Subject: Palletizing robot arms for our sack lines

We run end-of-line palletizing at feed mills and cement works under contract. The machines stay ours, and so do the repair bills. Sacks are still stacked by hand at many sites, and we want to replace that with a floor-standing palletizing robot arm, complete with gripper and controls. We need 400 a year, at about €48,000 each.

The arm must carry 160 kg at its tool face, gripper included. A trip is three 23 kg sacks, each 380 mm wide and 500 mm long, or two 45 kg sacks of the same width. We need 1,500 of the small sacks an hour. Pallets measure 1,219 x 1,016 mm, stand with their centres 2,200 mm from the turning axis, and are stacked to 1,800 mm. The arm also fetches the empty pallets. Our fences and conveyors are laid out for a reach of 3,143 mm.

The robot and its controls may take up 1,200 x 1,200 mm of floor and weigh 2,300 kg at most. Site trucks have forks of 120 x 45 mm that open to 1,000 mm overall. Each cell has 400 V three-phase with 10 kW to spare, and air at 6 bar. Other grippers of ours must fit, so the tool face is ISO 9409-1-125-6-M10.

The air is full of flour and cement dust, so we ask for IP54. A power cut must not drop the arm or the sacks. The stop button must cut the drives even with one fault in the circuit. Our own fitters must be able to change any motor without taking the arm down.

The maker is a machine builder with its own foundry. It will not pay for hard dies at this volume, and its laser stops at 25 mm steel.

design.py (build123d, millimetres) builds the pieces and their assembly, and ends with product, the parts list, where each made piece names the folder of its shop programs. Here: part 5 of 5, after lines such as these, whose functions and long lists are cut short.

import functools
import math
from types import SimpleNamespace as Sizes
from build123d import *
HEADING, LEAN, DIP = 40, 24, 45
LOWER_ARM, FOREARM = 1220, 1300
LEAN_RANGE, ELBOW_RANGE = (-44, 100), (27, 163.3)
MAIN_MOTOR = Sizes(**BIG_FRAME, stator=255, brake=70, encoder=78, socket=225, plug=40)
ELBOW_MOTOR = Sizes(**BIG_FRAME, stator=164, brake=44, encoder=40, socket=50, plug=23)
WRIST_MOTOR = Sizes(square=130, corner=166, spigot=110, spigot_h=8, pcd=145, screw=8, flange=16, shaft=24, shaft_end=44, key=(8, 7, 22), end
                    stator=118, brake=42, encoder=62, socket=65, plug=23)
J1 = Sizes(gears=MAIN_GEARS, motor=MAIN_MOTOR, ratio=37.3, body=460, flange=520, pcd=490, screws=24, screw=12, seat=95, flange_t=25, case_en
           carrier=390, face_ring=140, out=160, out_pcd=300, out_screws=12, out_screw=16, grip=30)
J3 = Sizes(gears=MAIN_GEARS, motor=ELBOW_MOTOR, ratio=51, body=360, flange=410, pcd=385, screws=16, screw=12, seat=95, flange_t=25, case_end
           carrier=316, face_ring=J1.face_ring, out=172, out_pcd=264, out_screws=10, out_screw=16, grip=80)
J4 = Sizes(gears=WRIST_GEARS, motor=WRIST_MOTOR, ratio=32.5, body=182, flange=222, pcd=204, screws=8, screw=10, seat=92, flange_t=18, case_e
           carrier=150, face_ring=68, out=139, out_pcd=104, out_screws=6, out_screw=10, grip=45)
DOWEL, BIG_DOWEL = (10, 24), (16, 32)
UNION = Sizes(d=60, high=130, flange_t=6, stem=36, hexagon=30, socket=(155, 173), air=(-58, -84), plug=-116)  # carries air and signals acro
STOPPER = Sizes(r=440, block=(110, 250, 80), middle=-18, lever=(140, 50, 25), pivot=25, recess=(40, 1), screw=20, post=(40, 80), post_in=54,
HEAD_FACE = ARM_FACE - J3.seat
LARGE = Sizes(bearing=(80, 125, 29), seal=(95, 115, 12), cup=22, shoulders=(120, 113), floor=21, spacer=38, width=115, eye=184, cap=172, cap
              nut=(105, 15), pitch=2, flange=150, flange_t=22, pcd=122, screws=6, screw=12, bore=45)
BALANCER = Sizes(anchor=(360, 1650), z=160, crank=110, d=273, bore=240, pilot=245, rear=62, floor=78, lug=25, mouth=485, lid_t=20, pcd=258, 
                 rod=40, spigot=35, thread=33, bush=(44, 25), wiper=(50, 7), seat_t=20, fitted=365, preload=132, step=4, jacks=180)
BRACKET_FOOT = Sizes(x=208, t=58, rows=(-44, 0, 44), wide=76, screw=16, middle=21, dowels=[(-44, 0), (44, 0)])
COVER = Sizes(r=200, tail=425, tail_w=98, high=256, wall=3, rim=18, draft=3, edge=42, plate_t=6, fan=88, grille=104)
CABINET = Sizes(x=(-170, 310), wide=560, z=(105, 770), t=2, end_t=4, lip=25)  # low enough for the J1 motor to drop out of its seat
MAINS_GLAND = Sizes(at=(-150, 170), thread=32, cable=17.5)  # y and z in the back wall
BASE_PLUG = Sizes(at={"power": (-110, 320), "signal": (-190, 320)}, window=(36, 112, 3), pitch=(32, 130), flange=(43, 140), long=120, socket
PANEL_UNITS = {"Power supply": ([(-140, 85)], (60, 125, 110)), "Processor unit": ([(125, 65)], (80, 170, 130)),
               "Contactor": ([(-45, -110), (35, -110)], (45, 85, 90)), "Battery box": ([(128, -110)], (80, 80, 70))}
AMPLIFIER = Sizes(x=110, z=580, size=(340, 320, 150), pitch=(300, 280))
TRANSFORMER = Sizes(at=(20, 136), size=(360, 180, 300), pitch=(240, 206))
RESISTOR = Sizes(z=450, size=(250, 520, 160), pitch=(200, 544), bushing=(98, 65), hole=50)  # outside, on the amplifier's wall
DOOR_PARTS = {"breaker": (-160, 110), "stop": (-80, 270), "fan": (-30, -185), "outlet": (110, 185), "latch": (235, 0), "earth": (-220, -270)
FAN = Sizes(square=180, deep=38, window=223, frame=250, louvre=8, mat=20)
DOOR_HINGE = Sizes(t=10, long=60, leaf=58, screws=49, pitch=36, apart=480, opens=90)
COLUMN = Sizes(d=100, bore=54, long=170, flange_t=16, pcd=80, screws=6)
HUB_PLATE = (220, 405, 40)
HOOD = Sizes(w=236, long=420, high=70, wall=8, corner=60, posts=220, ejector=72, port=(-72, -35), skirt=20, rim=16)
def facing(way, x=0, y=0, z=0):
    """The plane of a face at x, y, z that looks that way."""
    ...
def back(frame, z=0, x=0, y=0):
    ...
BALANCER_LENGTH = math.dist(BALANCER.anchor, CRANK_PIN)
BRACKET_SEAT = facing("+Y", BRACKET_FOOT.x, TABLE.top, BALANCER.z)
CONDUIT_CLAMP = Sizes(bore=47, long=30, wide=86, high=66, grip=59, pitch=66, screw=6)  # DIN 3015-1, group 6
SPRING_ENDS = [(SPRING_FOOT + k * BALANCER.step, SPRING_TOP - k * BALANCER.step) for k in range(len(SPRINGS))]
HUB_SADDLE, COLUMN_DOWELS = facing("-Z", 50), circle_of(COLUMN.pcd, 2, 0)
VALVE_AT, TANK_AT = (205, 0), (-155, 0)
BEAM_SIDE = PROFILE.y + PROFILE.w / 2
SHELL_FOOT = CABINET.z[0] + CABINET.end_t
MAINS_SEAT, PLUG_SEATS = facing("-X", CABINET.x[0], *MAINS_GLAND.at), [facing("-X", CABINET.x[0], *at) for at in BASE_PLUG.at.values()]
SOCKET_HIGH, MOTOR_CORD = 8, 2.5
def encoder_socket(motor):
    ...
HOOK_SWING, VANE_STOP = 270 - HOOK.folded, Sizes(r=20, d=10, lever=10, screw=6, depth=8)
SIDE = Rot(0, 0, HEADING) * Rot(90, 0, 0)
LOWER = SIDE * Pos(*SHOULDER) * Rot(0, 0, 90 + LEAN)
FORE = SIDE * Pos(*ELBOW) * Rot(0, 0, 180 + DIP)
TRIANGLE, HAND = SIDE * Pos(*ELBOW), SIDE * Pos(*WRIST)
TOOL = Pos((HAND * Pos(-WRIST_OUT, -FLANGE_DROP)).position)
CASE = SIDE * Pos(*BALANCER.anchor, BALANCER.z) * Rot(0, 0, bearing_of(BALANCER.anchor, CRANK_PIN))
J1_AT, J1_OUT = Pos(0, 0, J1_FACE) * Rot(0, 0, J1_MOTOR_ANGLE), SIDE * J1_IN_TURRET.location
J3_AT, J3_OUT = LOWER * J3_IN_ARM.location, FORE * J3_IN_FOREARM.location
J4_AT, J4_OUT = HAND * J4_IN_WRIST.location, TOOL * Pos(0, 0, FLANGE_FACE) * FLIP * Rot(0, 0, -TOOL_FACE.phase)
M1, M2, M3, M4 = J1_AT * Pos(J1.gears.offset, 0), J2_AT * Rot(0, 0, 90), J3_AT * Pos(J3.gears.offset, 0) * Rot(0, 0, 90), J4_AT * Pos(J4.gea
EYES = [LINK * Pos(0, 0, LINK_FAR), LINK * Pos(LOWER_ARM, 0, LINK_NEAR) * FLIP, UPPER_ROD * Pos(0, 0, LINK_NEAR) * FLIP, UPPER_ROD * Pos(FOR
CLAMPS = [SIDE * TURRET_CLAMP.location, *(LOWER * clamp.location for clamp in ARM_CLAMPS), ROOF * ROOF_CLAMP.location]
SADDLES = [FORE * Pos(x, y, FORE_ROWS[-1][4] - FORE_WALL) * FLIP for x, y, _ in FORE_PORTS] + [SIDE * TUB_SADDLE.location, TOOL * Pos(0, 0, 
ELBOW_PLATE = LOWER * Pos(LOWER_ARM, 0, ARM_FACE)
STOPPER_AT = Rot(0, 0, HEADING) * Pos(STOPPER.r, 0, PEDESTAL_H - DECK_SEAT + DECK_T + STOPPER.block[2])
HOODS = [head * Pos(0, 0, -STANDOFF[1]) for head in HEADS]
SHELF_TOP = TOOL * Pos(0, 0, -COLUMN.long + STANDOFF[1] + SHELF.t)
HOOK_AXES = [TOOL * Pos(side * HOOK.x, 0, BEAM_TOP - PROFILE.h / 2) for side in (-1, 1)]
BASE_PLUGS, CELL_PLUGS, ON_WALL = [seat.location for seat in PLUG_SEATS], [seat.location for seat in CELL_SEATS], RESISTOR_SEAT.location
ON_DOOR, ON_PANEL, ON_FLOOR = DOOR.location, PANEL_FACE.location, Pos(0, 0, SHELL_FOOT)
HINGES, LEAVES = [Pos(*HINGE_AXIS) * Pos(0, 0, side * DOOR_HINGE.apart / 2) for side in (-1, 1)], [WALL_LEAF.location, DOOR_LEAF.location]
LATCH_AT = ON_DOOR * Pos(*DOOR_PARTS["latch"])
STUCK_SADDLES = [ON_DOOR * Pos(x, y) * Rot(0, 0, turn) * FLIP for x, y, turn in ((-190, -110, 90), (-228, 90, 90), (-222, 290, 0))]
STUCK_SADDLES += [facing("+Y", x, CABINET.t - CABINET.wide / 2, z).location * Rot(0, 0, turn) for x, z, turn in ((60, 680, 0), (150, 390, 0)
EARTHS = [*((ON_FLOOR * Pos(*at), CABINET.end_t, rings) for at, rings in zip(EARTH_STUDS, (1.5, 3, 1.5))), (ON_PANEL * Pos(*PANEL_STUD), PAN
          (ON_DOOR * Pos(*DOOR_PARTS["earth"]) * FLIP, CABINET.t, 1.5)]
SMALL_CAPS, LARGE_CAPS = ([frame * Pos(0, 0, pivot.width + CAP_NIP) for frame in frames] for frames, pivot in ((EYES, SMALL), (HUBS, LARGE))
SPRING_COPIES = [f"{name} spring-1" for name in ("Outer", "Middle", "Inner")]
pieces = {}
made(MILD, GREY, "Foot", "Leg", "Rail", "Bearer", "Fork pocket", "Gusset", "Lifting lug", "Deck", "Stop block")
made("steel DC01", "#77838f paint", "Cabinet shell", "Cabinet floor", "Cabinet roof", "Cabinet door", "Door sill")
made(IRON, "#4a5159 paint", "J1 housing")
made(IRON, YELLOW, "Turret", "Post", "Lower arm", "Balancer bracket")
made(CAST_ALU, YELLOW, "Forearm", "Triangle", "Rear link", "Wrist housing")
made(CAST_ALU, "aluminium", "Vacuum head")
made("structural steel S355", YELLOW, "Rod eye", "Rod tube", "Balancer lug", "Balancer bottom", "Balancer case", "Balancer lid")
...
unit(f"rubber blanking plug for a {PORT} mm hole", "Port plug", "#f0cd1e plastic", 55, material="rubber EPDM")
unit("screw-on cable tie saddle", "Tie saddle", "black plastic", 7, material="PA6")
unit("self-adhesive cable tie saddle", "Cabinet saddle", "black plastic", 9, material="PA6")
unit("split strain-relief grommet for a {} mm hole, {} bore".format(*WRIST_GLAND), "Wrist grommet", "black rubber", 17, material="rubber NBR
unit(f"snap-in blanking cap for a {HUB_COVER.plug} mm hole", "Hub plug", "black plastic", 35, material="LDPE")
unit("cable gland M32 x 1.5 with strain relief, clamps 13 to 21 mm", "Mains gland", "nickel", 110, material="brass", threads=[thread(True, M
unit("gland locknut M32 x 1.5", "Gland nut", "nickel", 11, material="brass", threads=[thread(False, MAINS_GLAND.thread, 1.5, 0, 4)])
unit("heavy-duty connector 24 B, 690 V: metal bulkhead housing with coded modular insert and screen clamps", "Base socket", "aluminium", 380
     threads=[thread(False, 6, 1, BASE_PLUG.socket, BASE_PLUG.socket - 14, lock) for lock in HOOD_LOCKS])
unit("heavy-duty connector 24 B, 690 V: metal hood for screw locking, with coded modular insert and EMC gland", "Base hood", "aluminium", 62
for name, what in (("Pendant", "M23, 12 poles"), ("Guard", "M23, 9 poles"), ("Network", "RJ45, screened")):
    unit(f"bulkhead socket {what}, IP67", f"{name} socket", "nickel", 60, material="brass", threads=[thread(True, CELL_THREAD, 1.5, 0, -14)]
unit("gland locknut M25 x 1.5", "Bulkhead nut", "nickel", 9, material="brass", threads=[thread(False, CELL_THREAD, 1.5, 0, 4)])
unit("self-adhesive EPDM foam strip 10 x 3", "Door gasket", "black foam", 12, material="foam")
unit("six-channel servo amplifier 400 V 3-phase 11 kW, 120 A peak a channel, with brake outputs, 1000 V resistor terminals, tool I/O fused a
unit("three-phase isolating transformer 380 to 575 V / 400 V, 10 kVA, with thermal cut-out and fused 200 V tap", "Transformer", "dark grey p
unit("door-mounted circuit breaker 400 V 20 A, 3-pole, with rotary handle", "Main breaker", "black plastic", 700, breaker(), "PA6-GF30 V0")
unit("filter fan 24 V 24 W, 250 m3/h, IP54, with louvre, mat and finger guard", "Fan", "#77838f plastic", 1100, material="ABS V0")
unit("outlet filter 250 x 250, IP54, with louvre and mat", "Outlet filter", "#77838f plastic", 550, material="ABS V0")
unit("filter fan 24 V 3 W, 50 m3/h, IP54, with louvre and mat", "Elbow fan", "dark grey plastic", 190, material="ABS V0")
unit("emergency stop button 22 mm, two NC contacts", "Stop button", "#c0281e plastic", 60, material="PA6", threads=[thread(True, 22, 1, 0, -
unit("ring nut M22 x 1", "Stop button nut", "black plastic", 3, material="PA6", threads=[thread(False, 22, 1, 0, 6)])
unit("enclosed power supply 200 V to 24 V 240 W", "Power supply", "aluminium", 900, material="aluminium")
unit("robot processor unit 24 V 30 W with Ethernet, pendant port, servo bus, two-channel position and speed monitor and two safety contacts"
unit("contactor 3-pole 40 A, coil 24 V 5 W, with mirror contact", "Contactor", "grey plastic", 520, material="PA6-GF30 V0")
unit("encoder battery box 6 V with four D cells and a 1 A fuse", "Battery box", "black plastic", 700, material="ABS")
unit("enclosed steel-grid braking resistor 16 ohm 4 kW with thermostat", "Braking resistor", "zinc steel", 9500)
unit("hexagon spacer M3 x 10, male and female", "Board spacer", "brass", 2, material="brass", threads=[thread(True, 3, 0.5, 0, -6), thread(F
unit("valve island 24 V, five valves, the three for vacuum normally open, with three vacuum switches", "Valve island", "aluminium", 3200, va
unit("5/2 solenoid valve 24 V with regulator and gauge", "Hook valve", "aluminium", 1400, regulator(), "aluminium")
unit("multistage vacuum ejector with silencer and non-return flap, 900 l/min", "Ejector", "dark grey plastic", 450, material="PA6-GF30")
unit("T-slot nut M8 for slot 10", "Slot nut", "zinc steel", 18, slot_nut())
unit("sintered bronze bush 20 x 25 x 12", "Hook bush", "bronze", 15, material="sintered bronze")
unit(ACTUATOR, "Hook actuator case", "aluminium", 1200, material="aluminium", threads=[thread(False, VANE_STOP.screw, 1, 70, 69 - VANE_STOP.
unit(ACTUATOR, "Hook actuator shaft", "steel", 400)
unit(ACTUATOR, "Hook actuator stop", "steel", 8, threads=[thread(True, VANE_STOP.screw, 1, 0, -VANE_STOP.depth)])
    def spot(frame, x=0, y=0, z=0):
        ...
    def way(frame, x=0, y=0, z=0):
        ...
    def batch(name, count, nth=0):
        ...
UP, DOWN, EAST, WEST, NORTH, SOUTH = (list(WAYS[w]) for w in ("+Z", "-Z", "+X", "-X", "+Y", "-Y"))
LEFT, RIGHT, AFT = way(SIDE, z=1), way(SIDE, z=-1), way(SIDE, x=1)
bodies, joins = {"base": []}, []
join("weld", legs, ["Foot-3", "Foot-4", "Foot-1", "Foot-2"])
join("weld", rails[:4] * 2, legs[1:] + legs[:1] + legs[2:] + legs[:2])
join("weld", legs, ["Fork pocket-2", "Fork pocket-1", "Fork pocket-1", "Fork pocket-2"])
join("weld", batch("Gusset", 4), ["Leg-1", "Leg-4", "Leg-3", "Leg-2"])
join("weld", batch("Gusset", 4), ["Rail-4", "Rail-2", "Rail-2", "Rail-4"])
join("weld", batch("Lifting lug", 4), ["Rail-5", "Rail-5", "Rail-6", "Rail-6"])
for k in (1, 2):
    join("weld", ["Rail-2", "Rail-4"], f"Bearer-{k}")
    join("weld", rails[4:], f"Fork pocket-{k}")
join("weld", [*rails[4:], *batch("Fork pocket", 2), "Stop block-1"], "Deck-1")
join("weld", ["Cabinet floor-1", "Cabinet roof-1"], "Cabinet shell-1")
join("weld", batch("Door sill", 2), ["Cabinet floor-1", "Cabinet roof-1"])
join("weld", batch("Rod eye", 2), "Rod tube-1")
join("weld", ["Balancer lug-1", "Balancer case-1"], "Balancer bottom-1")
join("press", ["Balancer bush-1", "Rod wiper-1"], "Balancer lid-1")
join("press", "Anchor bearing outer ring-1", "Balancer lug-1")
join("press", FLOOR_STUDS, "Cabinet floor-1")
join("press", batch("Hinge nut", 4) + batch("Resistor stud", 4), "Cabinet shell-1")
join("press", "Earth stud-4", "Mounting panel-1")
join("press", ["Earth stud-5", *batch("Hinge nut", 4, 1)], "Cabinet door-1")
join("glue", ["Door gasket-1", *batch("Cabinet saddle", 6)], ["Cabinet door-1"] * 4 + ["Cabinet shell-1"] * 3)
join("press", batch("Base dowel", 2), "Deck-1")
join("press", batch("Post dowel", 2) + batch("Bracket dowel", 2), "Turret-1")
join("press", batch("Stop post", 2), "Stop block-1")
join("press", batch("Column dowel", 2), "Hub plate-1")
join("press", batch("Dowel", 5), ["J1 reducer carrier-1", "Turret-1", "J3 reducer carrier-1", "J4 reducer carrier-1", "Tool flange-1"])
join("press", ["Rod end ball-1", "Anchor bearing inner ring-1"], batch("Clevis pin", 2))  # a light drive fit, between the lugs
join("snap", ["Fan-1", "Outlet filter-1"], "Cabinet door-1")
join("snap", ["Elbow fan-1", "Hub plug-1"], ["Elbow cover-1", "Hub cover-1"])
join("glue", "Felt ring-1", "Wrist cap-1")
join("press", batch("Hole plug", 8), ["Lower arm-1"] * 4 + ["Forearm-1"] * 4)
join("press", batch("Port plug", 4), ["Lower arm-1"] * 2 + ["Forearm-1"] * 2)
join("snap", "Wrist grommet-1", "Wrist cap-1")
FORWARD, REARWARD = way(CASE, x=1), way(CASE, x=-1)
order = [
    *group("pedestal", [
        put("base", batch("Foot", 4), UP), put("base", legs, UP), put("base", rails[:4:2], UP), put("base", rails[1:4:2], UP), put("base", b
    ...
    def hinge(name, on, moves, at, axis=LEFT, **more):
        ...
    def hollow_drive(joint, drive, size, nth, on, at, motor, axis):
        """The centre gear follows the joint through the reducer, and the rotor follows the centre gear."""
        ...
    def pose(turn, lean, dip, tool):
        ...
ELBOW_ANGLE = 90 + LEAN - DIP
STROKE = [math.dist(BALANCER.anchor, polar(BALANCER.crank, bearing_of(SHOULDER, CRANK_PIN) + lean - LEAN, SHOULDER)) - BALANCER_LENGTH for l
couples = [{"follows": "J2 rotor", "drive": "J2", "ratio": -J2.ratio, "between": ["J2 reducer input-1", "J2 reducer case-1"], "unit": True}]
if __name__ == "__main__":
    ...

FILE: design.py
    joints = [
        hinge("J1", "base", "turret", J1_OUT * Pos(0, 0, J1.seat), UP, range=[-180, 180]),
        hinge("stop lever", "base", "stop lever", STOPPER_AT, UP, range=[-STOPPER.swing, STOPPER.swing]),
        # J2 and J3 share a limit that keeps the upper parallelogram open: each has its whole range with the other set as under "after".
        # The processor's two-channel monitor watches that limit, and keeps the tool off pedestal and floor
        hinge("J2", "turret", "lower arm", LOWER, range=[lean - LEAN for lean in LEAN_RANGE], after={"J3": 10}),
        hinge("J3", "lower arm", "forearm", FORE * Pos(0, 0, HEAD_FACE), range=[ELBOW_ANGLE - angle for angle in ELBOW_RANGE[::-1]], after={"J2": 39}),
        hinge("wrist pivot", "forearm", "wrist", HAND),
        hinge("J4", "wrist", "tool", J4_OUT * Pos(0, 0, J4.seat), UP, range=[-270, 270]),
        hinge("triangle pivot", "forearm", "triangle", TRIANGLE),
        hinge("link pivot", "turret", "rear link", EYES[0]),
        hinge("rod pivot", "triangle", "upper rod", EYES[2]),
        hinge("balancer pivot", "turret", "balancer", CASE),
        {"name": "balancer stroke", "type": "slide", "on": "balancer", "moves": "balancer rod", "at": spot(CASE, BALANCER.mouth), "axis": FORWARD, "range": STROKE},
        hinge("J2 rotor", "turret", "J2 rotor", M2),
        *hollow_drive("J1", J1, "Main", 1, "base", J1_AT, M1, UP), *hollow_drive("J3", J3, "Main", 2, "lower arm", J3_AT, M3, LEFT),
        *hollow_drive("J4", J4, "Wrist", 1, "wrist", J4_AT, M4, UP),
        hinge("left hooks", "tool", "left hooks", HOOK_AXES[0], SOUTH, range=[0, HOOK_SWING]),
        hinge("right hooks", "tool", "right hooks", HOOK_AXES[1], NORTH, range=[0, HOOK_SWING]),
        hinge("door", "base", "door", HINGES[0], DOWN, range=[0, DOOR_HINGE.opens], after={"latch": 90}, holds_by="hand"),
        hinge("latch", "door", "latch", LATCH_AT, EAST, range=[0, 90], holds_by=["Latch housing-1", "Latch spindle-1"]),
    ]

    # ============================================================ wiring
    # 400 V 3~ 15 A, mains: 20 A breaker, transformer. 400 V 3~ 15 A, transformer: two contactors in series, amplifier; its fused tap feeds the power supply.
    # 24 V 10 A, power supply: stop board, which fuses it for the four brakes (6.3 A), for processor, amplifier, elbow fan and tool valves (5 A),
    # for pendant and door fan (2 A), and for the stop chain with the contactors' coils (1 A).
    # Two channels, one on plus and one on minus, run through the stop buttons of door, pendant and cell, through the gate or, with the mode key on TEACH,
    # the pendant's enabling switch, and through the processor's safety contacts; the first also through the thermostats of transformer and braking resistor.
    # Each holds a force-guided relay, and both relays lie before each contactor's coil and before the brake rail. They pull in only when the reset button
    # is pressed and let go while both relays and both contactors' mirror contacts show open. Mode key and reset stand outside the fence, on the guard socket.
    # Programs are taught by the pendant; start, line signals and files come over the network socket.
    # Each motor has an amplifier channel and a brake output; each encoder has 5 V, 6 V from the battery box, and a serial pair.
    # The arm's harness plugs into the cabinet's back, where the two metal hoods earth its screens. Its power cores are loose and fine-stranded, to bear J1's twist.
    # The amplifier fuses the 24 V of its I/O, for tool and elbow fan, at 1.25 A; its DC link reaches 800 V at the braking resistor's terminals.
    # The tool's valves and vacuum switches hang on the amplifier's I/O; two air lines at 6 bar come up the arm with them, and all cross J4 in the rotary union.
    harnesses, WORLD = [], Location()

    def end(on, by, frame, at, out, row=None, **more):
        return {"on": on, "by": by, "at": spot(frame, *at), "out": way(frame, *out), **({"row": way(frame, *row)} if row else {}), **more}

    def hold(frame, at, along, **by):
        return {**by, "at": spot(frame, *at), "along": way(frame, *along)}

    def led(frame, *points):
        return [spot(frame, *point) for point in points]

    def harness(name, after, ends, runs, **more):
        harnesses.append({"name": name, "after": after, "ends": ends, "runs": runs, **more})

    def amplifier_end(by, x, z, **more):
        return end("Servo amplifier-1", by, WORLD, (x, CABINET.wide / 2 - CABINET.t - AMPLIFIER.size[2], z), SOUTH, EAST, keyed="coding keys", **more)

    def motor_ends(joint, motor, m, frame, exit=None):
        return {f"{joint} motor": end(motor.format("stator"), f"M{m.plug} 6", frame, (0, 2 - m.square / 2 - SOCKET_HIGH, -m.socket), SOUTH, fitted_in_place=True),
                f"{joint} encoder": end(motor.format("encoder"), "M12 8", frame, (0, 3 - m.cap / 2 - SOCKET_HIGH, encoder_socket(m)), SOUTH, **({"exit": way(frame, *exit)} if exit else {}))}

    def cable(kind, d, start, finish, *cores, pins=(1, 1)):
        """pins: the first one at each end."""
        return {"kind": kind, "d": d, "from": start, "to": finish, **({"cores": [[net, str(pins[0] + k), str(pins[1] + k), *rest] for k, (net, *rest) in enumerate(cores)]} if cores else {})}

    def wires(start, finish, size, *cores, pins=(1, 1)):
        return [[net, f"{start}.{pins[0] + k}", f"{finish}.{pins[1] + k}", f"{size} {colour}", amps] for k, (net, colour, amps) in enumerate(cores)]

    MOTOR_CORES = {"J1": (6, 20), "J2": (6, 22), "J3": (4, 16), "J4": (1.5, 5)}  # mm2 and amps
    FIRST_PIN = {"J1": 1, "J2": 7, "J3": 13, "J4": 19, "tool": 25, "fan": 35}  # in the base connectors
    FAN_CORES = ("+24V", "brown", 0.13), ("GND", "blue", 0.13)

    def power_wires(joint, start, finish, pins):
        mm2, amps = MOTOR_CORES[joint]
        cores = [(mm2, f"{joint} U", "brown", amps), (mm2, f"{joint} V", "black", amps), (mm2, *EARTH),
                 (1.5, f"{joint} brake+", "red", 1.2), (1.5, f"{joint} brake-", "blue", 1.2), (mm2, f"{joint} W", "grey", amps)]
        return [wires(start, finish, f"{size} mm2 PTFE flex 600 V", core, pins=(pins[0] + k, pins[1] + k))[0] for k, (size, *core) in enumerate(cores)]

    def encoder_cable(joint, start, finish, pins):
        return cable("6x0.25 screened robot cable, twisted pairs", 6.1, start, finish, ("+5V", "brown", 0.2), ("0V", "white", 0.2),
                     (f"{joint} data+", "green", 0.02), (f"{joint} data-", "yellow", 0.02), ("+6V", "pink", 0.01), ("0V", "grey", 0.01), pins=pins)

    def tool_cable(start, finish, pins=(1, 1)):
        return cable("10x0.25 screened robot cable", 7.3, start, finish, ("+24V", "brown", 0.6), ("GND", "blue", 0.6), ("blow off", "green", 0.1), ("hooks out", "yellow", 0.1),
                     ("vacuum 1", "white", 0.1), ("vacuum 2", "black", 0.1), ("vacuum 3", "violet", 0.1), ("held 1", "grey", 0.01), ("held 2", "pink", 0.01), ("held 3", "red", 0.01), pins=pins)

    def base_end(k, outside):
        """Where the cables leave a base connector's hood, or its socket inside the cabinet."""
        by, rating = (("heavy-duty 24", {"amps": 40, "mm2": 6}), ("heavy-duty 36", {"amps": 10, "mm2": 2.5}))[k - 1]
        if outside:
            at = (0, -BASE_PLUG.long / 2 - 24, BASE_PLUG.socket + BASE_PLUG.hood - 34)
            return end(f"Base socket-{k}", by, BASE_PLUGS[k - 1], at, SOUTH, drawn=f"Base hood-{k}", keyed="coding pins", **rating)
        return end("Cabinet shell-1", by, BASE_PLUGS[k - 1], (0, 0, -8), DOWN, drawn=f"Base socket-{k}", keyed="coding pins", **rating)

    def phases(name, amps):
        return [(f"{name}{k}", colour, amps) for k, colour in enumerate(("brown", "black", "grey"), 1)]

    def terminals(on, at, out, row, pitch=12):
        return end(on, "ferrule", WORLD, at, out, row, pitch=pitch)

    def transformer_end(x):
        return terminals("Transformer-1", (x, TRANSFORMER.at[1] - 80, SHELL_FOOT + TRANSFORMER.size[2] - 24), SOUTH, EAST)

    def unit_spot(name, x, y, z, nth=0):
        """A place on a unit of the panel, in shares of its width and height from the middle, and of its depth."""
        places, (wide, high, deep) = PANEL_UNITS[name]
        return spot(ON_PANEL, places[nth][0] + x * wide, places[nth][1] + y * high, z * deep)

    def board_end(ref):
        return {"board": "Stop board-1", "ref": ref}

    def cell_end(k, name, by):
        return end("Cabinet shell-1", by, CELL_PLUGS[k], (0, 0, -14), DOWN, drawn=f"{name} socket-1")

    def processor_end(by, x, y, **more):
        return end("Processor unit-1", by, WORLD, unit_spot("Processor unit", x, y, 1), EAST, NORTH, **more)

    def resistor_end(x):
        return terminals("Braking resistor-1", spot(ON_WALL, RESISTOR.bushing[0] + x, RESISTOR.bushing[1], -12), SOUTH, UP)

    def saddle(k, d):
        return hold(SADDLES[k - 1], (22, 0, 12.5 + d / 2), EAST, tie=f"Tie saddle-{k}")

    def cabinet_tie(k, d, along=EAST):
        return hold(STUCK_SADDLES[k - 1], (22, 0, 12.5 + d / 2), along, tie=f"Cabinet saddle-{k}")

    def earth(k, out, ring=0):
        return end(f"Earth stud-{k}", "ring M6", EARTHS[k - 1][0], (0, 0, 1.5 * ring), out, UP)

    def clamp(k):
        return hold(CLAMPS[k - 1], (0, 0, CONDUIT_CLAMP.high / 2), EAST, by=f"Clamp top-{k}", after=f"Clamp top-{k}")

    EARTH, WIRED = ("PE", "green-yellow", 0), "Base hood-1"
    harness("Arm", WIRED, {
        "power": base_end(1, True), "signal": base_end(2, True),
        **motor_ends("J1", "Main motor {}-1", MAIN_MOTOR, M1), **motor_ends("J2", "Main motor {}-2", MAIN_MOTOR, M2),
        **motor_ends("J3", "Elbow motor {}-1", ELBOW_MOTOR, M3, UP), **motor_ends("J4", "Wrist motor {}-1", WRIST_MOTOR, M4, (-0.6, 0, 1)),
        "fan": end("Elbow fan-1", "JST XH 2", ELBOW_PLATE, (0, -30, COVER.plate_t + COVER.high - 32), DOWN, EAST),
        "rings": end("Union housing-1", "M12 12", J4_AT, (0, -UNION.d / 2 - SOCKET_HIGH, UNION.plug), SOUTH),
        **{f"air {k}": {"by": "open", "at": [-700, -170 - 20 * k, 6], "out": EAST} for k in (1, 2)},
        **{f"union {k}": end("Union housing-1", "fitting", J4_AT, (0, -UNION.d / 2, z), SOUTH) for k, z in enumerate(UNION.air, 1)}},
        [{"via": ["power", 170, "meet"], "cover": "red sleeve"}, {"via": ["signal", 170, "meet"], "cover": "red sleeve"},
         *([f"air {k}", 780, [-560, -170 - 20 * k, 40], [-440, -165 - 16 * k, 220], [-320, -142 - 12 * k, 420], "meet"] for k in (1, 2)),
         {"via": ["meet", 290, [-290, -225, 690], "J1 leaves"], "cover": "red sleeve"}, {"via": ["J1 leaves", 280, "J1 motor"], "cover": "sleeve"}, ["J1 leaves", 235, "J1 encoder"],
         {"via": ["meet", 363, [-300, -175, 690], [-240, -155, 795], "roof"], "cover": "red conduit 36"},
         {"via": ["roof", 960, [-25, -8, 850], [0, 12, 960], *led(SIDE, (18, 1220, 0), (18, 1400, -10), (0, 1456, -90)), "tub"], "cover": "sleeve"},
         {"via": ["tub", 450, spot(SIDE, 0, 1525, -302), "J2 motor"], "cover": "sleeve"}, ["tub", 520, spot(SIDE, 12, 1525, -306), "J2 encoder"],
         {"via": ["roof", 970, [-25, -28, 850], [-5, -15, 960], *led(SIDE, (-15, 1220, 0)), *led(CLAMPS[0], (-230, 0, -32), (-150, 0, 28)), "turret"], "cover": "red sleeve"},
         {"via": ["turret", 1110, *led(CLAMPS[0], (150, 0, 40)), *led(SIDE, (-290, 1620, 470)), *led(LOWER, (200, -20, 440)), "lower", 211, "upper"], "cover": "conduit 36"},
         {"via": ["upper", 35, "J3 leaves"], "cover": "sleeve"}, ["J3 leaves", 115, "J3 motor"], ["J3 leaves", 270, "J3 encoder"],
         ["J3 leaves", 580, *led(ELBOW_PLATE, (-280, -95, 70), (-160, -120, 130), (-40, -90, 160)), "fan"],
         {"via": ["J3 leaves", 1465, *led(ELBOW_PLATE, (-270, 90, 50), (-160, 122, 100), (-50, 90, 140), (0, 15, 70)), *led(FORE, (-8, 0, 250), (16, 0, 152), (125, 0, 134), (235, -55, 140), (320, -100, 205)), "forearm",
                  360, "tip", 705, *led(FORE, (1180, 0, 290), (FOREARM, 0, 150), (FOREARM, 0, 0)), "wrist"], "cover": "sleeve"},
         {"via": ["wrist", 320, spot(HAND, -14, 80, -200), "J4 motor"], "cover": "sleeve"}, ["wrist", 470, *led(HAND, (-30, 70, -190), (-110, 120, -130), (-160, 140, -50)), "J4 encoder"],
         ["wrist", 330, spot(HAND, -25, 45, -215), "union"], ["union", 140, "rings"], ["union", 185, "union 1"], ["union", 185, "union 2"]],
        holds={"meet": hold(WORLD, (-270, -155, 560), (-0.3, -0.15, 1)), "J1 leaves": hold(WORLD, (-270, -232, 810), (0.3, 0.1, 1)), "roof": clamp(4),
               "tub": saddle(3, 17), "turret": clamp(1), "lower": clamp(2), "upper": clamp(3), "J3 leaves": hold(ELBOW_PLATE, (-435, 0, CONDUIT_CLAMP.high / 2), EAST),
               "forearm": saddle(1, 24), "tip": saddle(2, 24), "wrist": hold(LARGE_CAPS[1], (0, 0, LARGE.cap_h + 5), UP, by="Wrist grommet-1", after="Wrist grommet-1"),
               "union": hold(J4_AT, (0, -205, -80), NORTH)},
        wires=[wire for joint in MOTOR_CORES for wire in power_wires(joint, "power", f"{joint} motor", (FIRST_PIN[joint], 1))],
        cables=[*(encoder_cable(joint, "signal", f"{joint} encoder", (FIRST_PIN[joint], 1)) for joint in MOTOR_CORES), tool_cable("signal", "rings", (FIRST_PIN["tool"], 1)),
                cable("2x0.25 robot cable", 4.2, "signal", "fan", *FAN_CORES, pins=(FIRST_PIN["fan"], 1)), *(cable("PU hose 10x7", 10, f"air {k}", f"union {k}") for k in (1, 2))])

    # Inside the controller
    CHANNELS = {"J1": 45, "J2": 100, "J3": 155, "J4": 210}  # along the amplifier's front
    harness("Motor power", WIRED, {"socket": base_end(1, False), **{joint: amplifier_end("Powerpole 6", x, 490, mm2=6, fitted_in_place=True) for joint, x in CHANNELS.items()}},
            [["socket", 73, "fan-out"], *({"via": ["fan-out", 355 + x, [x - 40, -100, 370], [x, -10, 480], joint], "cover": "twisted"} for joint, x in CHANNELS.items())],
            holds={"fan-out": hold(BASE_PLUGS[0], (0, 0, -80), DOWN)}, wires=[wire for joint in CHANNELS for wire in power_wires(joint, joint, "socket", (1, FIRST_PIN[joint]))])
    harness("Feedback", WIRED, {"socket": base_end(2, False), "io": amplifier_end("Micro-Fit 2x6", 180, 600, fitted_in_place=True),
                                **{joint: amplifier_end("Micro-Fit 2x3", x, 550, fitted_in_place=True) for joint, x in CHANNELS.items()}},
            [["socket", 72, "fan-out"], ["fan-out", 630, [110, -160, 480], [180, -10, 595], "io"], *(["fan-out", 440 + x, [x - 50, -160, 440], [x, -10, 545], joint] for joint, x in CHANNELS.items())],
            holds={"fan-out": hold(BASE_PLUGS[1], (0, 0, -80), DOWN)},
            cables=[*(encoder_cable(joint, joint, "socket", (1, FIRST_PIN[joint])) for joint in CHANNELS), tool_cable("io", "socket", (1, FIRST_PIN["tool"])),
                    cable("2x0.25 robot cable", 4.2, "io", "socket", *FAN_CORES, pins=(11, FIRST_PIN["fan"]))])
    BREAKER = ON_DOOR * Pos(*DOOR_PARTS["breaker"], -55)

    # The earth core has more slack than the phases, so that it is the last to tear.
    harness("Mains", WIRED, {"supply": {"by": "open", "at": [-800, -120, 10], "out": EAST}, "strip": hold(WORLD, (-90, *MAINS_GLAND.at), EAST, by="strip"),
                             "breaker": terminals("Main breaker-1", spot(BREAKER, y=-55), DOWN, NORTH, 18), "earth": earth(1, WEST)},
            [["supply", 670, [-620, -135, 60], [-450, -150, 160], "wall", 98, "strip"], {"via": ["strip", 690, [60, -145, 170], [200, -120, 170], [265, -180, 220], "door", 155, "breaker"], "cover": "conduit 13"},
             ["strip", 680, [-30, -60, 160], [50, -10, 135], [70, -100, 125], [-10, -170, 122], [30, -220, 120], "earth"]],
            holds={"wall": hold(MAINS_SEAT.location, (0, 0, 18), UP, by="Mains gland-1"), "door": cabinet_tie(1, 18)},
            cables=[cable("4x6 rubber cable", MAINS_GLAND.cable, "supply", "strip", *phases("L", 15), EARTH)],
            wires=[*wires("strip", "breaker", "6 mm2", *phases("L", 15)), ["PE", "strip.4", "earth.1", "6 mm2 green-yellow"]])
    harness("Primary", WIRED, {"breaker": terminals("Main breaker-1", spot(BREAKER, y=55), UP, NORTH, 18), "winding": transformer_end(110)},
            [{"via": ["breaker", 205, [270, -195, 660], "door", 310, [275, -205, 400], "wall", 390, [110, -190, 388], "winding"], "cover": "sleeve"}],
            holds={"door": cabinet_tie(2, 11, WEST), "wall": cabinet_tie(5, 11, WEST)}, wires=wires("breaker", "winding", "4 mm2", *phases("T", 15)))
    harness("Bonding", WIRED, {"earth": earth(2, WEST, 1), "core": transformer_end(50)},
            [["earth", 385, [60, -50, 150], [50, -10, 350], "core"]], wires=wires("earth", "core", "6 mm2", EARTH))
    harness("Door earth", WIRED, {"floor": earth(2, (1, -1, 0)), "door": earth(5, SOUTH)}, [["floor", 400, [215, -190, 190], "door"]], wires=wires("floor", "door", "4 mm2 flex", EARTH))
    harness("Panel earth", WIRED, {"floor": earth(3, WEST), "panel": earth(4, SOUTH)}, [["floor", 340, [-150, -10, 200], "panel"]], wires=wires("floor", "panel", "6 mm2", EARTH))
    harness("Secondary", WIRED, {"winding": transformer_end(-30), "contactor": terminals("Contactor-1", unit_spot("Contactor", 0, -0.5, 0.7), DOWN, NORTH)},
            [["winding", 225, [-50, -40, 375], [-92, -105, 390], "contactor"]], wires=wires("winding", "contactor", "6 mm2", *phases("R", 15)))
    harness("Contactor link", WIRED, {f"k{k + 1}": terminals(f"Contactor-{k + 1}", unit_spot("Contactor", 0, 0.5, 0.8, k), UP, NORTH) for k in (0, 1)},
            [["k1", 115, "k2"]], wires=wires("k1", "k2", "6 mm2", *phases("S", 15)))
    harness("Amplifier supply", WIRED, {"contactor": terminals("Contactor-2", unit_spot("Contactor", 0, -0.5, 0.7, 1), DOWN, NORTH), "core": transformer_end(20),
                                        "amplifier": terminals("Servo amplifier-1", amplifier_end("", -5, 455)["at"], SOUTH, EAST)},
            [["contactor", 180, [-50, -30, 390], "meet", 90, "amplifier"], ["core", 180, [15, -20, 415], "meet"]], holds={"meet": hold(WORLD, (-5, 40, 450), NORTH)},
            wires=[*wires("contactor", "amplifier", "6 mm2", *phases("A", 15)), ["PE", "core.1", "amplifier.4", "6 mm2 green-yellow"]])
    harness("Control tap", WIRED, {"tap": transformer_end(-85), "supply": terminals("Power supply-1", unit_spot("Power supply", 0, -0.5, 0.4), DOWN, NORTH, 8)},
            [{"via": ["tap", 480, [-130, -40, 380], [-132, -180, 400], "supply"], "cover": "sleeve"}], wires=wires("tap", "supply", "1.5 mm2", ("C1", "brown", 1.5), ("C2", "black", 1.5), EARTH))
    harness("Resistor", WIRED, {"amplifier": terminals("Servo amplifier-1", amplifier_end("", 258, 460)["at"], SOUTH, EAST), "resistor": resistor_end(14)},
            [["amplifier", 305, [250, 60, 425], [232, 130, 385], "resistor"]], wires=wires("amplifier", "resistor", "2.5 mm2 silicone 600 V", ("DC+", "red", 16), ("chopper", "black", 16), EARTH))
    harness("Thermostats", WIRED, {"board": board_end("J9"), "winding": transformer_end(160), "resistor": resistor_end(-2)},
            [{"via": ["board", 510, [-40, -150, 570], [60, -50, 330], "split"], "cover": "sleeve"}, ["split", 95, "winding"], {"via": ["split", 330, [208, 50, 380], "resistor"], "cover": "sleeve"}],
            holds={"split": hold(WORLD, (150, -30, 360), (1, 1, 0.3))},
            wires=[[net, start, finish, "AWG22 silicone orange", 0.03] for net, start, finish in (("RUN1", "board.1", "winding.1"), ("WARM", "winding.2", "resistor.1"), ("COOL", "resistor.2", "board.4"))])
    harness("Battery", WIRED, {"box": end("Battery box-1", "lead", WORLD, unit_spot("Battery box", 0, 0.2, 1), EAST, NORTH), "amplifier": amplifier_end("JST XH 2", 0, 540)},
            [["box", 145, "amplifier"]], wires=wires("box", "amplifier", "AWG22", ("+6V", "red", 0.04), ("0V", "black", 0.04)))
    harness("Servo bus", WIRED, {"processor": processor_end("RJ45", -0.3, 0.3, keyed="colour"), "amplifier": amplifier_end("RJ45", 100, 700)},
            [["processor", 155, "amplifier"]], cables=[cable("Cat6 patch cable", 5.5, "processor", "amplifier")])
    harness("24 V", WIRED, {"supply": terminals("Power supply-1", unit_spot("Power supply", 0, 0, 1), EAST, UP, 8), "board": board_end("J1")},
            [["supply", 180, [-16, -180, 675], "board"]], wires=wires("supply", "board", "AWG16", ("+24V_IN", "red", 9), ("GND", "blue", 9)))
    harness("Stop button", WIRED, {"board": board_end("J2"), "button": terminals("Stop button-1", spot(ON_DOOR, *DOOR_PARTS["stop"], CABINET.t - 45), WEST, NORTH, 4.5)},
            [{"via": ["board", 275, [-20, -165, 712], "wall", 370, [190, -240, 660], "door", 150, "button"], "cover": "grey spiral"}], holds={"wall": cabinet_tie(4, 8), "door": cabinet_tie(3, 7)},
            wires=wires("board", "button", "AWG18", ("SAFE", "red", 0.03), ("DOOR1", "orange", 0.03), ("GND", "blue", 0.03), ("DOOR2", "violet", 0.03)))

    def chain(*nets):
        return [(net, "violet" if net.endswith("2") else "orange", 0.03) for net in nets]

    harness("Cell", WIRED, {"pendant": cell_end(0, "Pendant", "M23 12"), "guards": cell_end(1, "Guard", "M23 9"), "network": end("Network socket-1", "RJ45", CELL_PLUGS[2], (0, 0, -14), DOWN, EAST),
                            "pendant chain": board_end("J7"), "guard chain": board_end("J8"), "serial": processor_end("JST PH 2", -0.25, -0.18), "ethernet": processor_end("RJ45", -0.25, -0.35, keyed="colour")},
            [*({"via": [name, 255, "wall"], "cover": "ties"} for name in ("pendant", "guards")), ["network", 295, [-25, -200, 290], "wall"], {"via": ["wall", 255, [30, -235, 590], "split"], "cover": "grey spiral"},
             {"via": ["split", 240, [-30, -75, 705], "pendant chain"], "cover": "ties"}, {"via": ["split", 215, [-30, -115, 700], "guard chain"], "cover": "ties"},
             ["split", 240, [45, -20, 630], "serial"], ["split", 245, [60, -20, 600], "ethernet"]],
            holds={"wall": cabinet_tie(6, 13), "split": hold(WORLD, (45, -150, 650), NORTH)},
            wires=[*wires("pendant chain", "pendant", "AWG22", ("AUX", "red", 0.4), ("GND", "blue", 0.4), *chain("DOOR1", "PEND1", "DOOR2", "PEND2", "TEACH1", "STOP1", "TEACH2", "STOP2")),
                   *wires("guard chain", "guards", "AWG22", *chain("SAFE", "RESET", "PEND1", "PEND2", "TEACH1", "STOP1", "TEACH2", "STOP2"))],
            cables=[cable("2x0.25 screened cable, twisted pair", 4.6, "serial", "pendant", ("pendant+", "green", 0.02), ("pendant-", "yellow", 0.02), pins=(1, 11)),
                    cable("Cat6 patch cable", 5.5, "ethernet", "network")])
    harness("Coils", WIRED, {"board": board_end("J3"), **{f"k{k + 1}": terminals(f"Contactor-{k + 1}", unit_spot("Contactor", 0, 0.3, 1, k), EAST, NORTH, 9) for k in (0, 1)}},
            [["board", 145, [-50, -90, 595], "split"], ["split", 100, "k1"], ["split", 100, "k2"]], holds={"split": hold(WORLD, (-16, -77, 560), DOWN)},
            wires=[*(wire for k in (1, 2) for wire in wires("board", f"k{k}", "AWG18", (f"KM{k}", "orange", 0.2), ("GND", "blue", 0.2), pins=(2 * k - 1, 1))),
                   *([net, start, finish, "AWG18 violet", 0.03] for net, start, finish in (("OPEN2", "board.5", "k1.3"), ("MIRROR", "k1.4", "k2.3"), ("COIL3", "k2.4", "board.6")))])
    harness("Amplifier control", WIRED, {"board": board_end("J4"), "amplifier": amplifier_end("JST VH 3", 85, 585)},
            [["board", 330, [20, -15, 572], "amplifier"]], wires=wires("board", "amplifier", "AWG16", ("+24V", "red", 1.6), ("GND", "blue", 5.8), ("BRAKE", "orange", 4.2)))
    harness("Processor", WIRED, {"board": board_end("J5"), "processor": processor_end("Mini-Fit 2x3", -0.1, 0.08)},
            [{"via": ["board", 230, [5, -10, 690], "processor"], "cover": "ties"}],
            wires=wires("board", "processor", "AWG18", ("+24V", "red", 1.3), ("GND", "blue", 1.3), *chain("STOP1", "RUN1", "STOP2", "RUN2")))
    harness("Fan", WIRED, {"board": board_end("J6"), "fan": end("Fan-1", "lead", ON_DOOR * Pos(*DOOR_PARTS["fan"], CABINET.t), (-76, 80, -FAN.mat - FAN.deep), DOWN, EAST)},
            [{"via": ["board", 780, [100, -110, 700], [200, -200, 500], "fan"], "cover": "sleeve"}], wires=wires("board", "fan", "AWG22", ("AUX", "red", 1), ("GND", "black", 1)))

    # On the tool
    def hose(name, start, finish, *via, **more):
        harness(name, WIRED, {"valve": start, "user": finish}, [["valve", *via, "user"]], cables=[cable("PU hose 8x6", 8, "valve", "user")], **more)

    def port(on, frame, at, out, **more):
        return end(on, "fitting", frame, at, out, **more)

    ISLAND, HOOK_VALVE = SHELF_TOP * Pos(*VALVE_AT), SHELF_TOP * Pos(*TANK_AT)
    # These hang from the union before the tool is screwed on.
    harness("Tool", "Clamp foot-2", {
        "rings": end("Union stem-1", "lead", J4_OUT, (0, 9, UNION.socket[1] + 2), UP, EAST, pitch=0.7), "valves": end("Valve island-1", "M12 12", SHELF_TOP, (165, 22, 0), DOWN, after=WIRED),
        **{f"union {k}": port("Union stem-1", J4_OUT, (16 * k - 24, -5, UNION.socket[1] + 2), UP) for k in (1, 2)},
        **{f"inlet {k}": port("Valve island-1", SHELF_TOP, (170, 18 - 22 * k, 0), DOWN, after=WIRED) for k in (1, 2)}},
            [*([name, 81, "column"] for name in ("rings", "union 1", "union 2")), ["column", 250, spot(TOOL, -10, 0, -170), "hub"], ["hub", 135, "valves"], ["hub", 168, "inlet 1"], ["hub", 172, "inlet 2"]],
            holds={"column": hold(TOOL, (0, 0, -40), DOWN), "hub": {**saddle(4, 20), "after": WIRED}},
            cables=[tool_cable("rings", "valves"), *(cable("PU hose 10x7", 10, f"union {k}", f"inlet {k}") for k in (1, 2))])
    ejectors = [port(f"Ejector-{k}", hood, (HOOD.ejector, 35, 50), UP) for k, hood in enumerate(HOODS, 1)]
    hose("Left head", port("Valve island-1", ISLAND, (-30, 75, 30), NORTH), ejectors[0], 765, *led(TOOL, (170, 135, -160), (100, 120, -250), (-130, 100, -250), (-290, 50, -220)))
    hose("Right head", port("Valve island-1", ISLAND, (100, 35, 30), EAST), ejectors[1], 325)
    hose("Middle head", port("Valve island-1", ISLAND, (-60, 75, 30), NORTH), ejectors[2], 315, *led(TOOL, (145, 135, -150), (125, 80, -230)))
    # A second hose brings each hood's vacuum to its switch, and the blow-off air to the hood.
    hoods = [port(f"Hood fitting-{k}", hood, (*HOOD.port, 8), UP) for k, hood in enumerate(HOODS, 1)]
    hose("Left hood", port("Valve island-1", ISLAND, (0, -75, 30), SOUTH), hoods[0], 955, *led(TOOL, (200, -135, -160), (110, -125, -262), (-200, -100, -250), (-440, -50, -250)))
    hose("Right hood", port("Valve island-1", ISLAND, (100, -35, 30), EAST), hoods[1], 305)
    hose("Middle hood", port("Valve island-1", ISLAND, (-30, -75, 30), SOUTH), hoods[2], 495, *led(TOOL, (170, -130, -150), (110, -85, -245), (-30, -45, -255)))
    hose("Hook air", port("Valve island-1", ISLAND, (-60, -75, 30), SOUTH), port("Hook valve-1", HOOK_VALVE, (34, -68, 18), SOUTH), 365, *led(TOOL, (10, -160, -95)))
    for k, (axis, side, long) in enumerate(zip(HOOK_AXES, (-1, 1), (375, 650)), 1):
        for name, step in (("out", 0), ("in", 25)):
            hose(f"Hooks {k} {name}", port("Hook valve-1", HOOK_VALVE, (20 * side, 68, 25 + step), NORTH), port(f"Hook actuator case-{k}", axis, (-44 * side, BEAM_SIDE + 35 + step, 0), (-side, 0, 0)),
                 long, *led(TOOL, (TANK_AT[0] + 50 * side, 205, -130 + step)), "beam", 205,
                 holds={"beam": hold(TOOL, (side * 340, BEAM_SIDE + 4.5, -262 + step / 2), (side, 0, 0), tie="Tool beam-2")})
    harness("Hook solenoid", WIRED, {"island": end("Valve island-1", "M8 3", ISLAND, (-74, 70, 90), NORTH), "coil": end("Hook valve-1", "M8 3", HOOK_VALVE, (30, 68, 76), NORTH)},
            [["island", 310, *led(TOOL, (0, 140, -40)), "coil"]], cables=[cable("2x0.25 cable", 4, "island", "coil", ("hooks out", "brown", 0.1), ("GND", "blue", 0.1))])

    # Holes for a pair of dowels are reamed through jig-bored bushes, so that both dowels go in.
    dowelled = {"Turret": (BRACKET_SEAT, BRACKET_FOOT.dowels), "Balancer bracket": (back(BRACKET_SEAT), BRACKET_FOOT.dowels),
                "Tool column": (facing("-Z", z=-COLUMN.long - 5), COLUMN_DOWELS), "Hub plate": (facing("+Z", z=HUB_PLATE[2] - 5), COLUMN_DOWELS)}
    tolerances = {name: {"features": [{"at": spot(seat.location, x, y, -DOWEL[1] / 4), "size": "H7", "position": 0.02} for x, y in holes]} for name, (seat, holes) in dowelled.items()}

    product = {
        "name": "Four-axis palletizing robot with vacuum bag tool",
        "yearly": 400,
        "pieces": pieces, "bodies": bodies, "joins": joins, "joints": joints, "couples": couples, "order": order, "harnesses": harnesses, "tolerances": tolerances,
        "loops": [{"between": ["rear link", "triangle"], "at": spot(EYES[1]), "axis": LEFT}, {"between": ["upper rod", "wrist"], "at": spot(EYES[3]), "axis": LEFT},
                  {"between": ["balancer rod", "lower arm"], "at": spot(CASE, BALANCER_LENGTH), "axis": LEFT}],
        "springs": [{"copy": copy, "from": ["balancer rod", spot(CASE, foot)], "to": ["balancer", spot(CASE, top)]} for copy, (foot, top) in zip(SPRING_COPIES, SPRING_ENDS)],
        "followers": [{"joint": "stop lever", "between": ["Stop lever-1", "Stop dog-1"], "pushed": True}],
        "stops": [{"joint": "door", "at": 0, "between": ["Door gasket-1", "Cabinet shell-1"]},
                  {"joint": "door", "at": DOOR_HINGE.opens, "between": ["Hinge door leaf-1", "Hinge wall leaf-1"]},
                  *({"joint": "stop lever", "at": side * STOPPER.swing, "between": ["Stop lever-1", post]} for side, post in zip((-1, 1), batch("Stop post", 2))),
                  *({"joint": f"{side} hooks", "at": at, "between": [f"Hook actuator shaft-{k + 1}", stop]}
                    for k, side in enumerate(("left", "right")) for at, stop in zip((0, HOOK_SWING), batch("Hook actuator stop", 2, k)))],
        # Rated: the motor's torque through the gearing at 80%, or the reducer's rating if that is lower. Peak: the reducer's limit.
        "drives": [
            {"joint": "J1", "by": ["Main motor stator-1", "Main motor rotor-1"], "rated": 4900, "peak": 12000, "speed": 130, "brake": True},
            {"joint": "J2", "by": ["Main motor stator-2", "Main motor rotor-2"], "rated": 7000, "peak": 17500, "speed": 130, "brake": True},
            {"joint": "J3", "by": ["Elbow motor stator-1", "Elbow motor rotor-1"], "rated": 4400, "peak": 11000, "speed": 135, "brake": True},
            {"joint": "J4", "by": ["Wrist motor stator-1", "Wrist motor rotor-1"], "rated": 460, "peak": 1200, "speed": 300, "brake": True},
            *({"joint": f"{side} hooks", "by": [f"Hook actuator case-{k}", f"Hook actuator shaft-{k}"], "rated": 15, "peak": 18, "speed": 120} for k, side in ((1, "left"), (2, "right")))],
        # The payload includes the tool's 66 kg: it leaves three bags of 23 kg, or two of 45.
        "tools": [{"on": "Tool flange-1", "at": spot(TOOL), "payload_kg": 160}],
        "show": [{"move": pose(0, 36, 66, 0), "seconds": 0.7}, {"move": pose(0, 14, 22, 0), "seconds": 0.7}, {"move": pose(-110, 0, 40, 20), "seconds": 1.3},
                 {"move": pose(-110, 34, 82, 20), "seconds": 0.6}, {"move": pose(-110, 0, 30, 20), "seconds": 0.6}, {"move": pose(100, 40, 30, -230), "seconds": 2},
                 {"move": {**pose(100, 68, 78, -230), "left hooks": HOOK_SWING, "right hooks": HOOK_SWING}, "seconds": 1.2},
                 {"move": {**pose(50, LEAN, DIP, -230), "left hooks": 0, "right hooks": 0}, "seconds": 1.2}, {"move": pose(0, LEAN, DIP, 0), "seconds": 1}],
        "stands": False, "mounted": batch("Foot", 4),
        "spec": {"grams": 1940000 + 66000, "volts": 400, "watts": 10000, "mates": [["Tool flange-1", "PCD 125"]],
                 "flows": [{"of": "air", "bar": 0.6, "in": spot(HOODS[0], 0, 0, -HOOD.high / 2), "out": spot(HOODS[0], HOOD.ejector, 0, 20), "bore": 20}]},  # a vacuum, alike in all three heads
    }
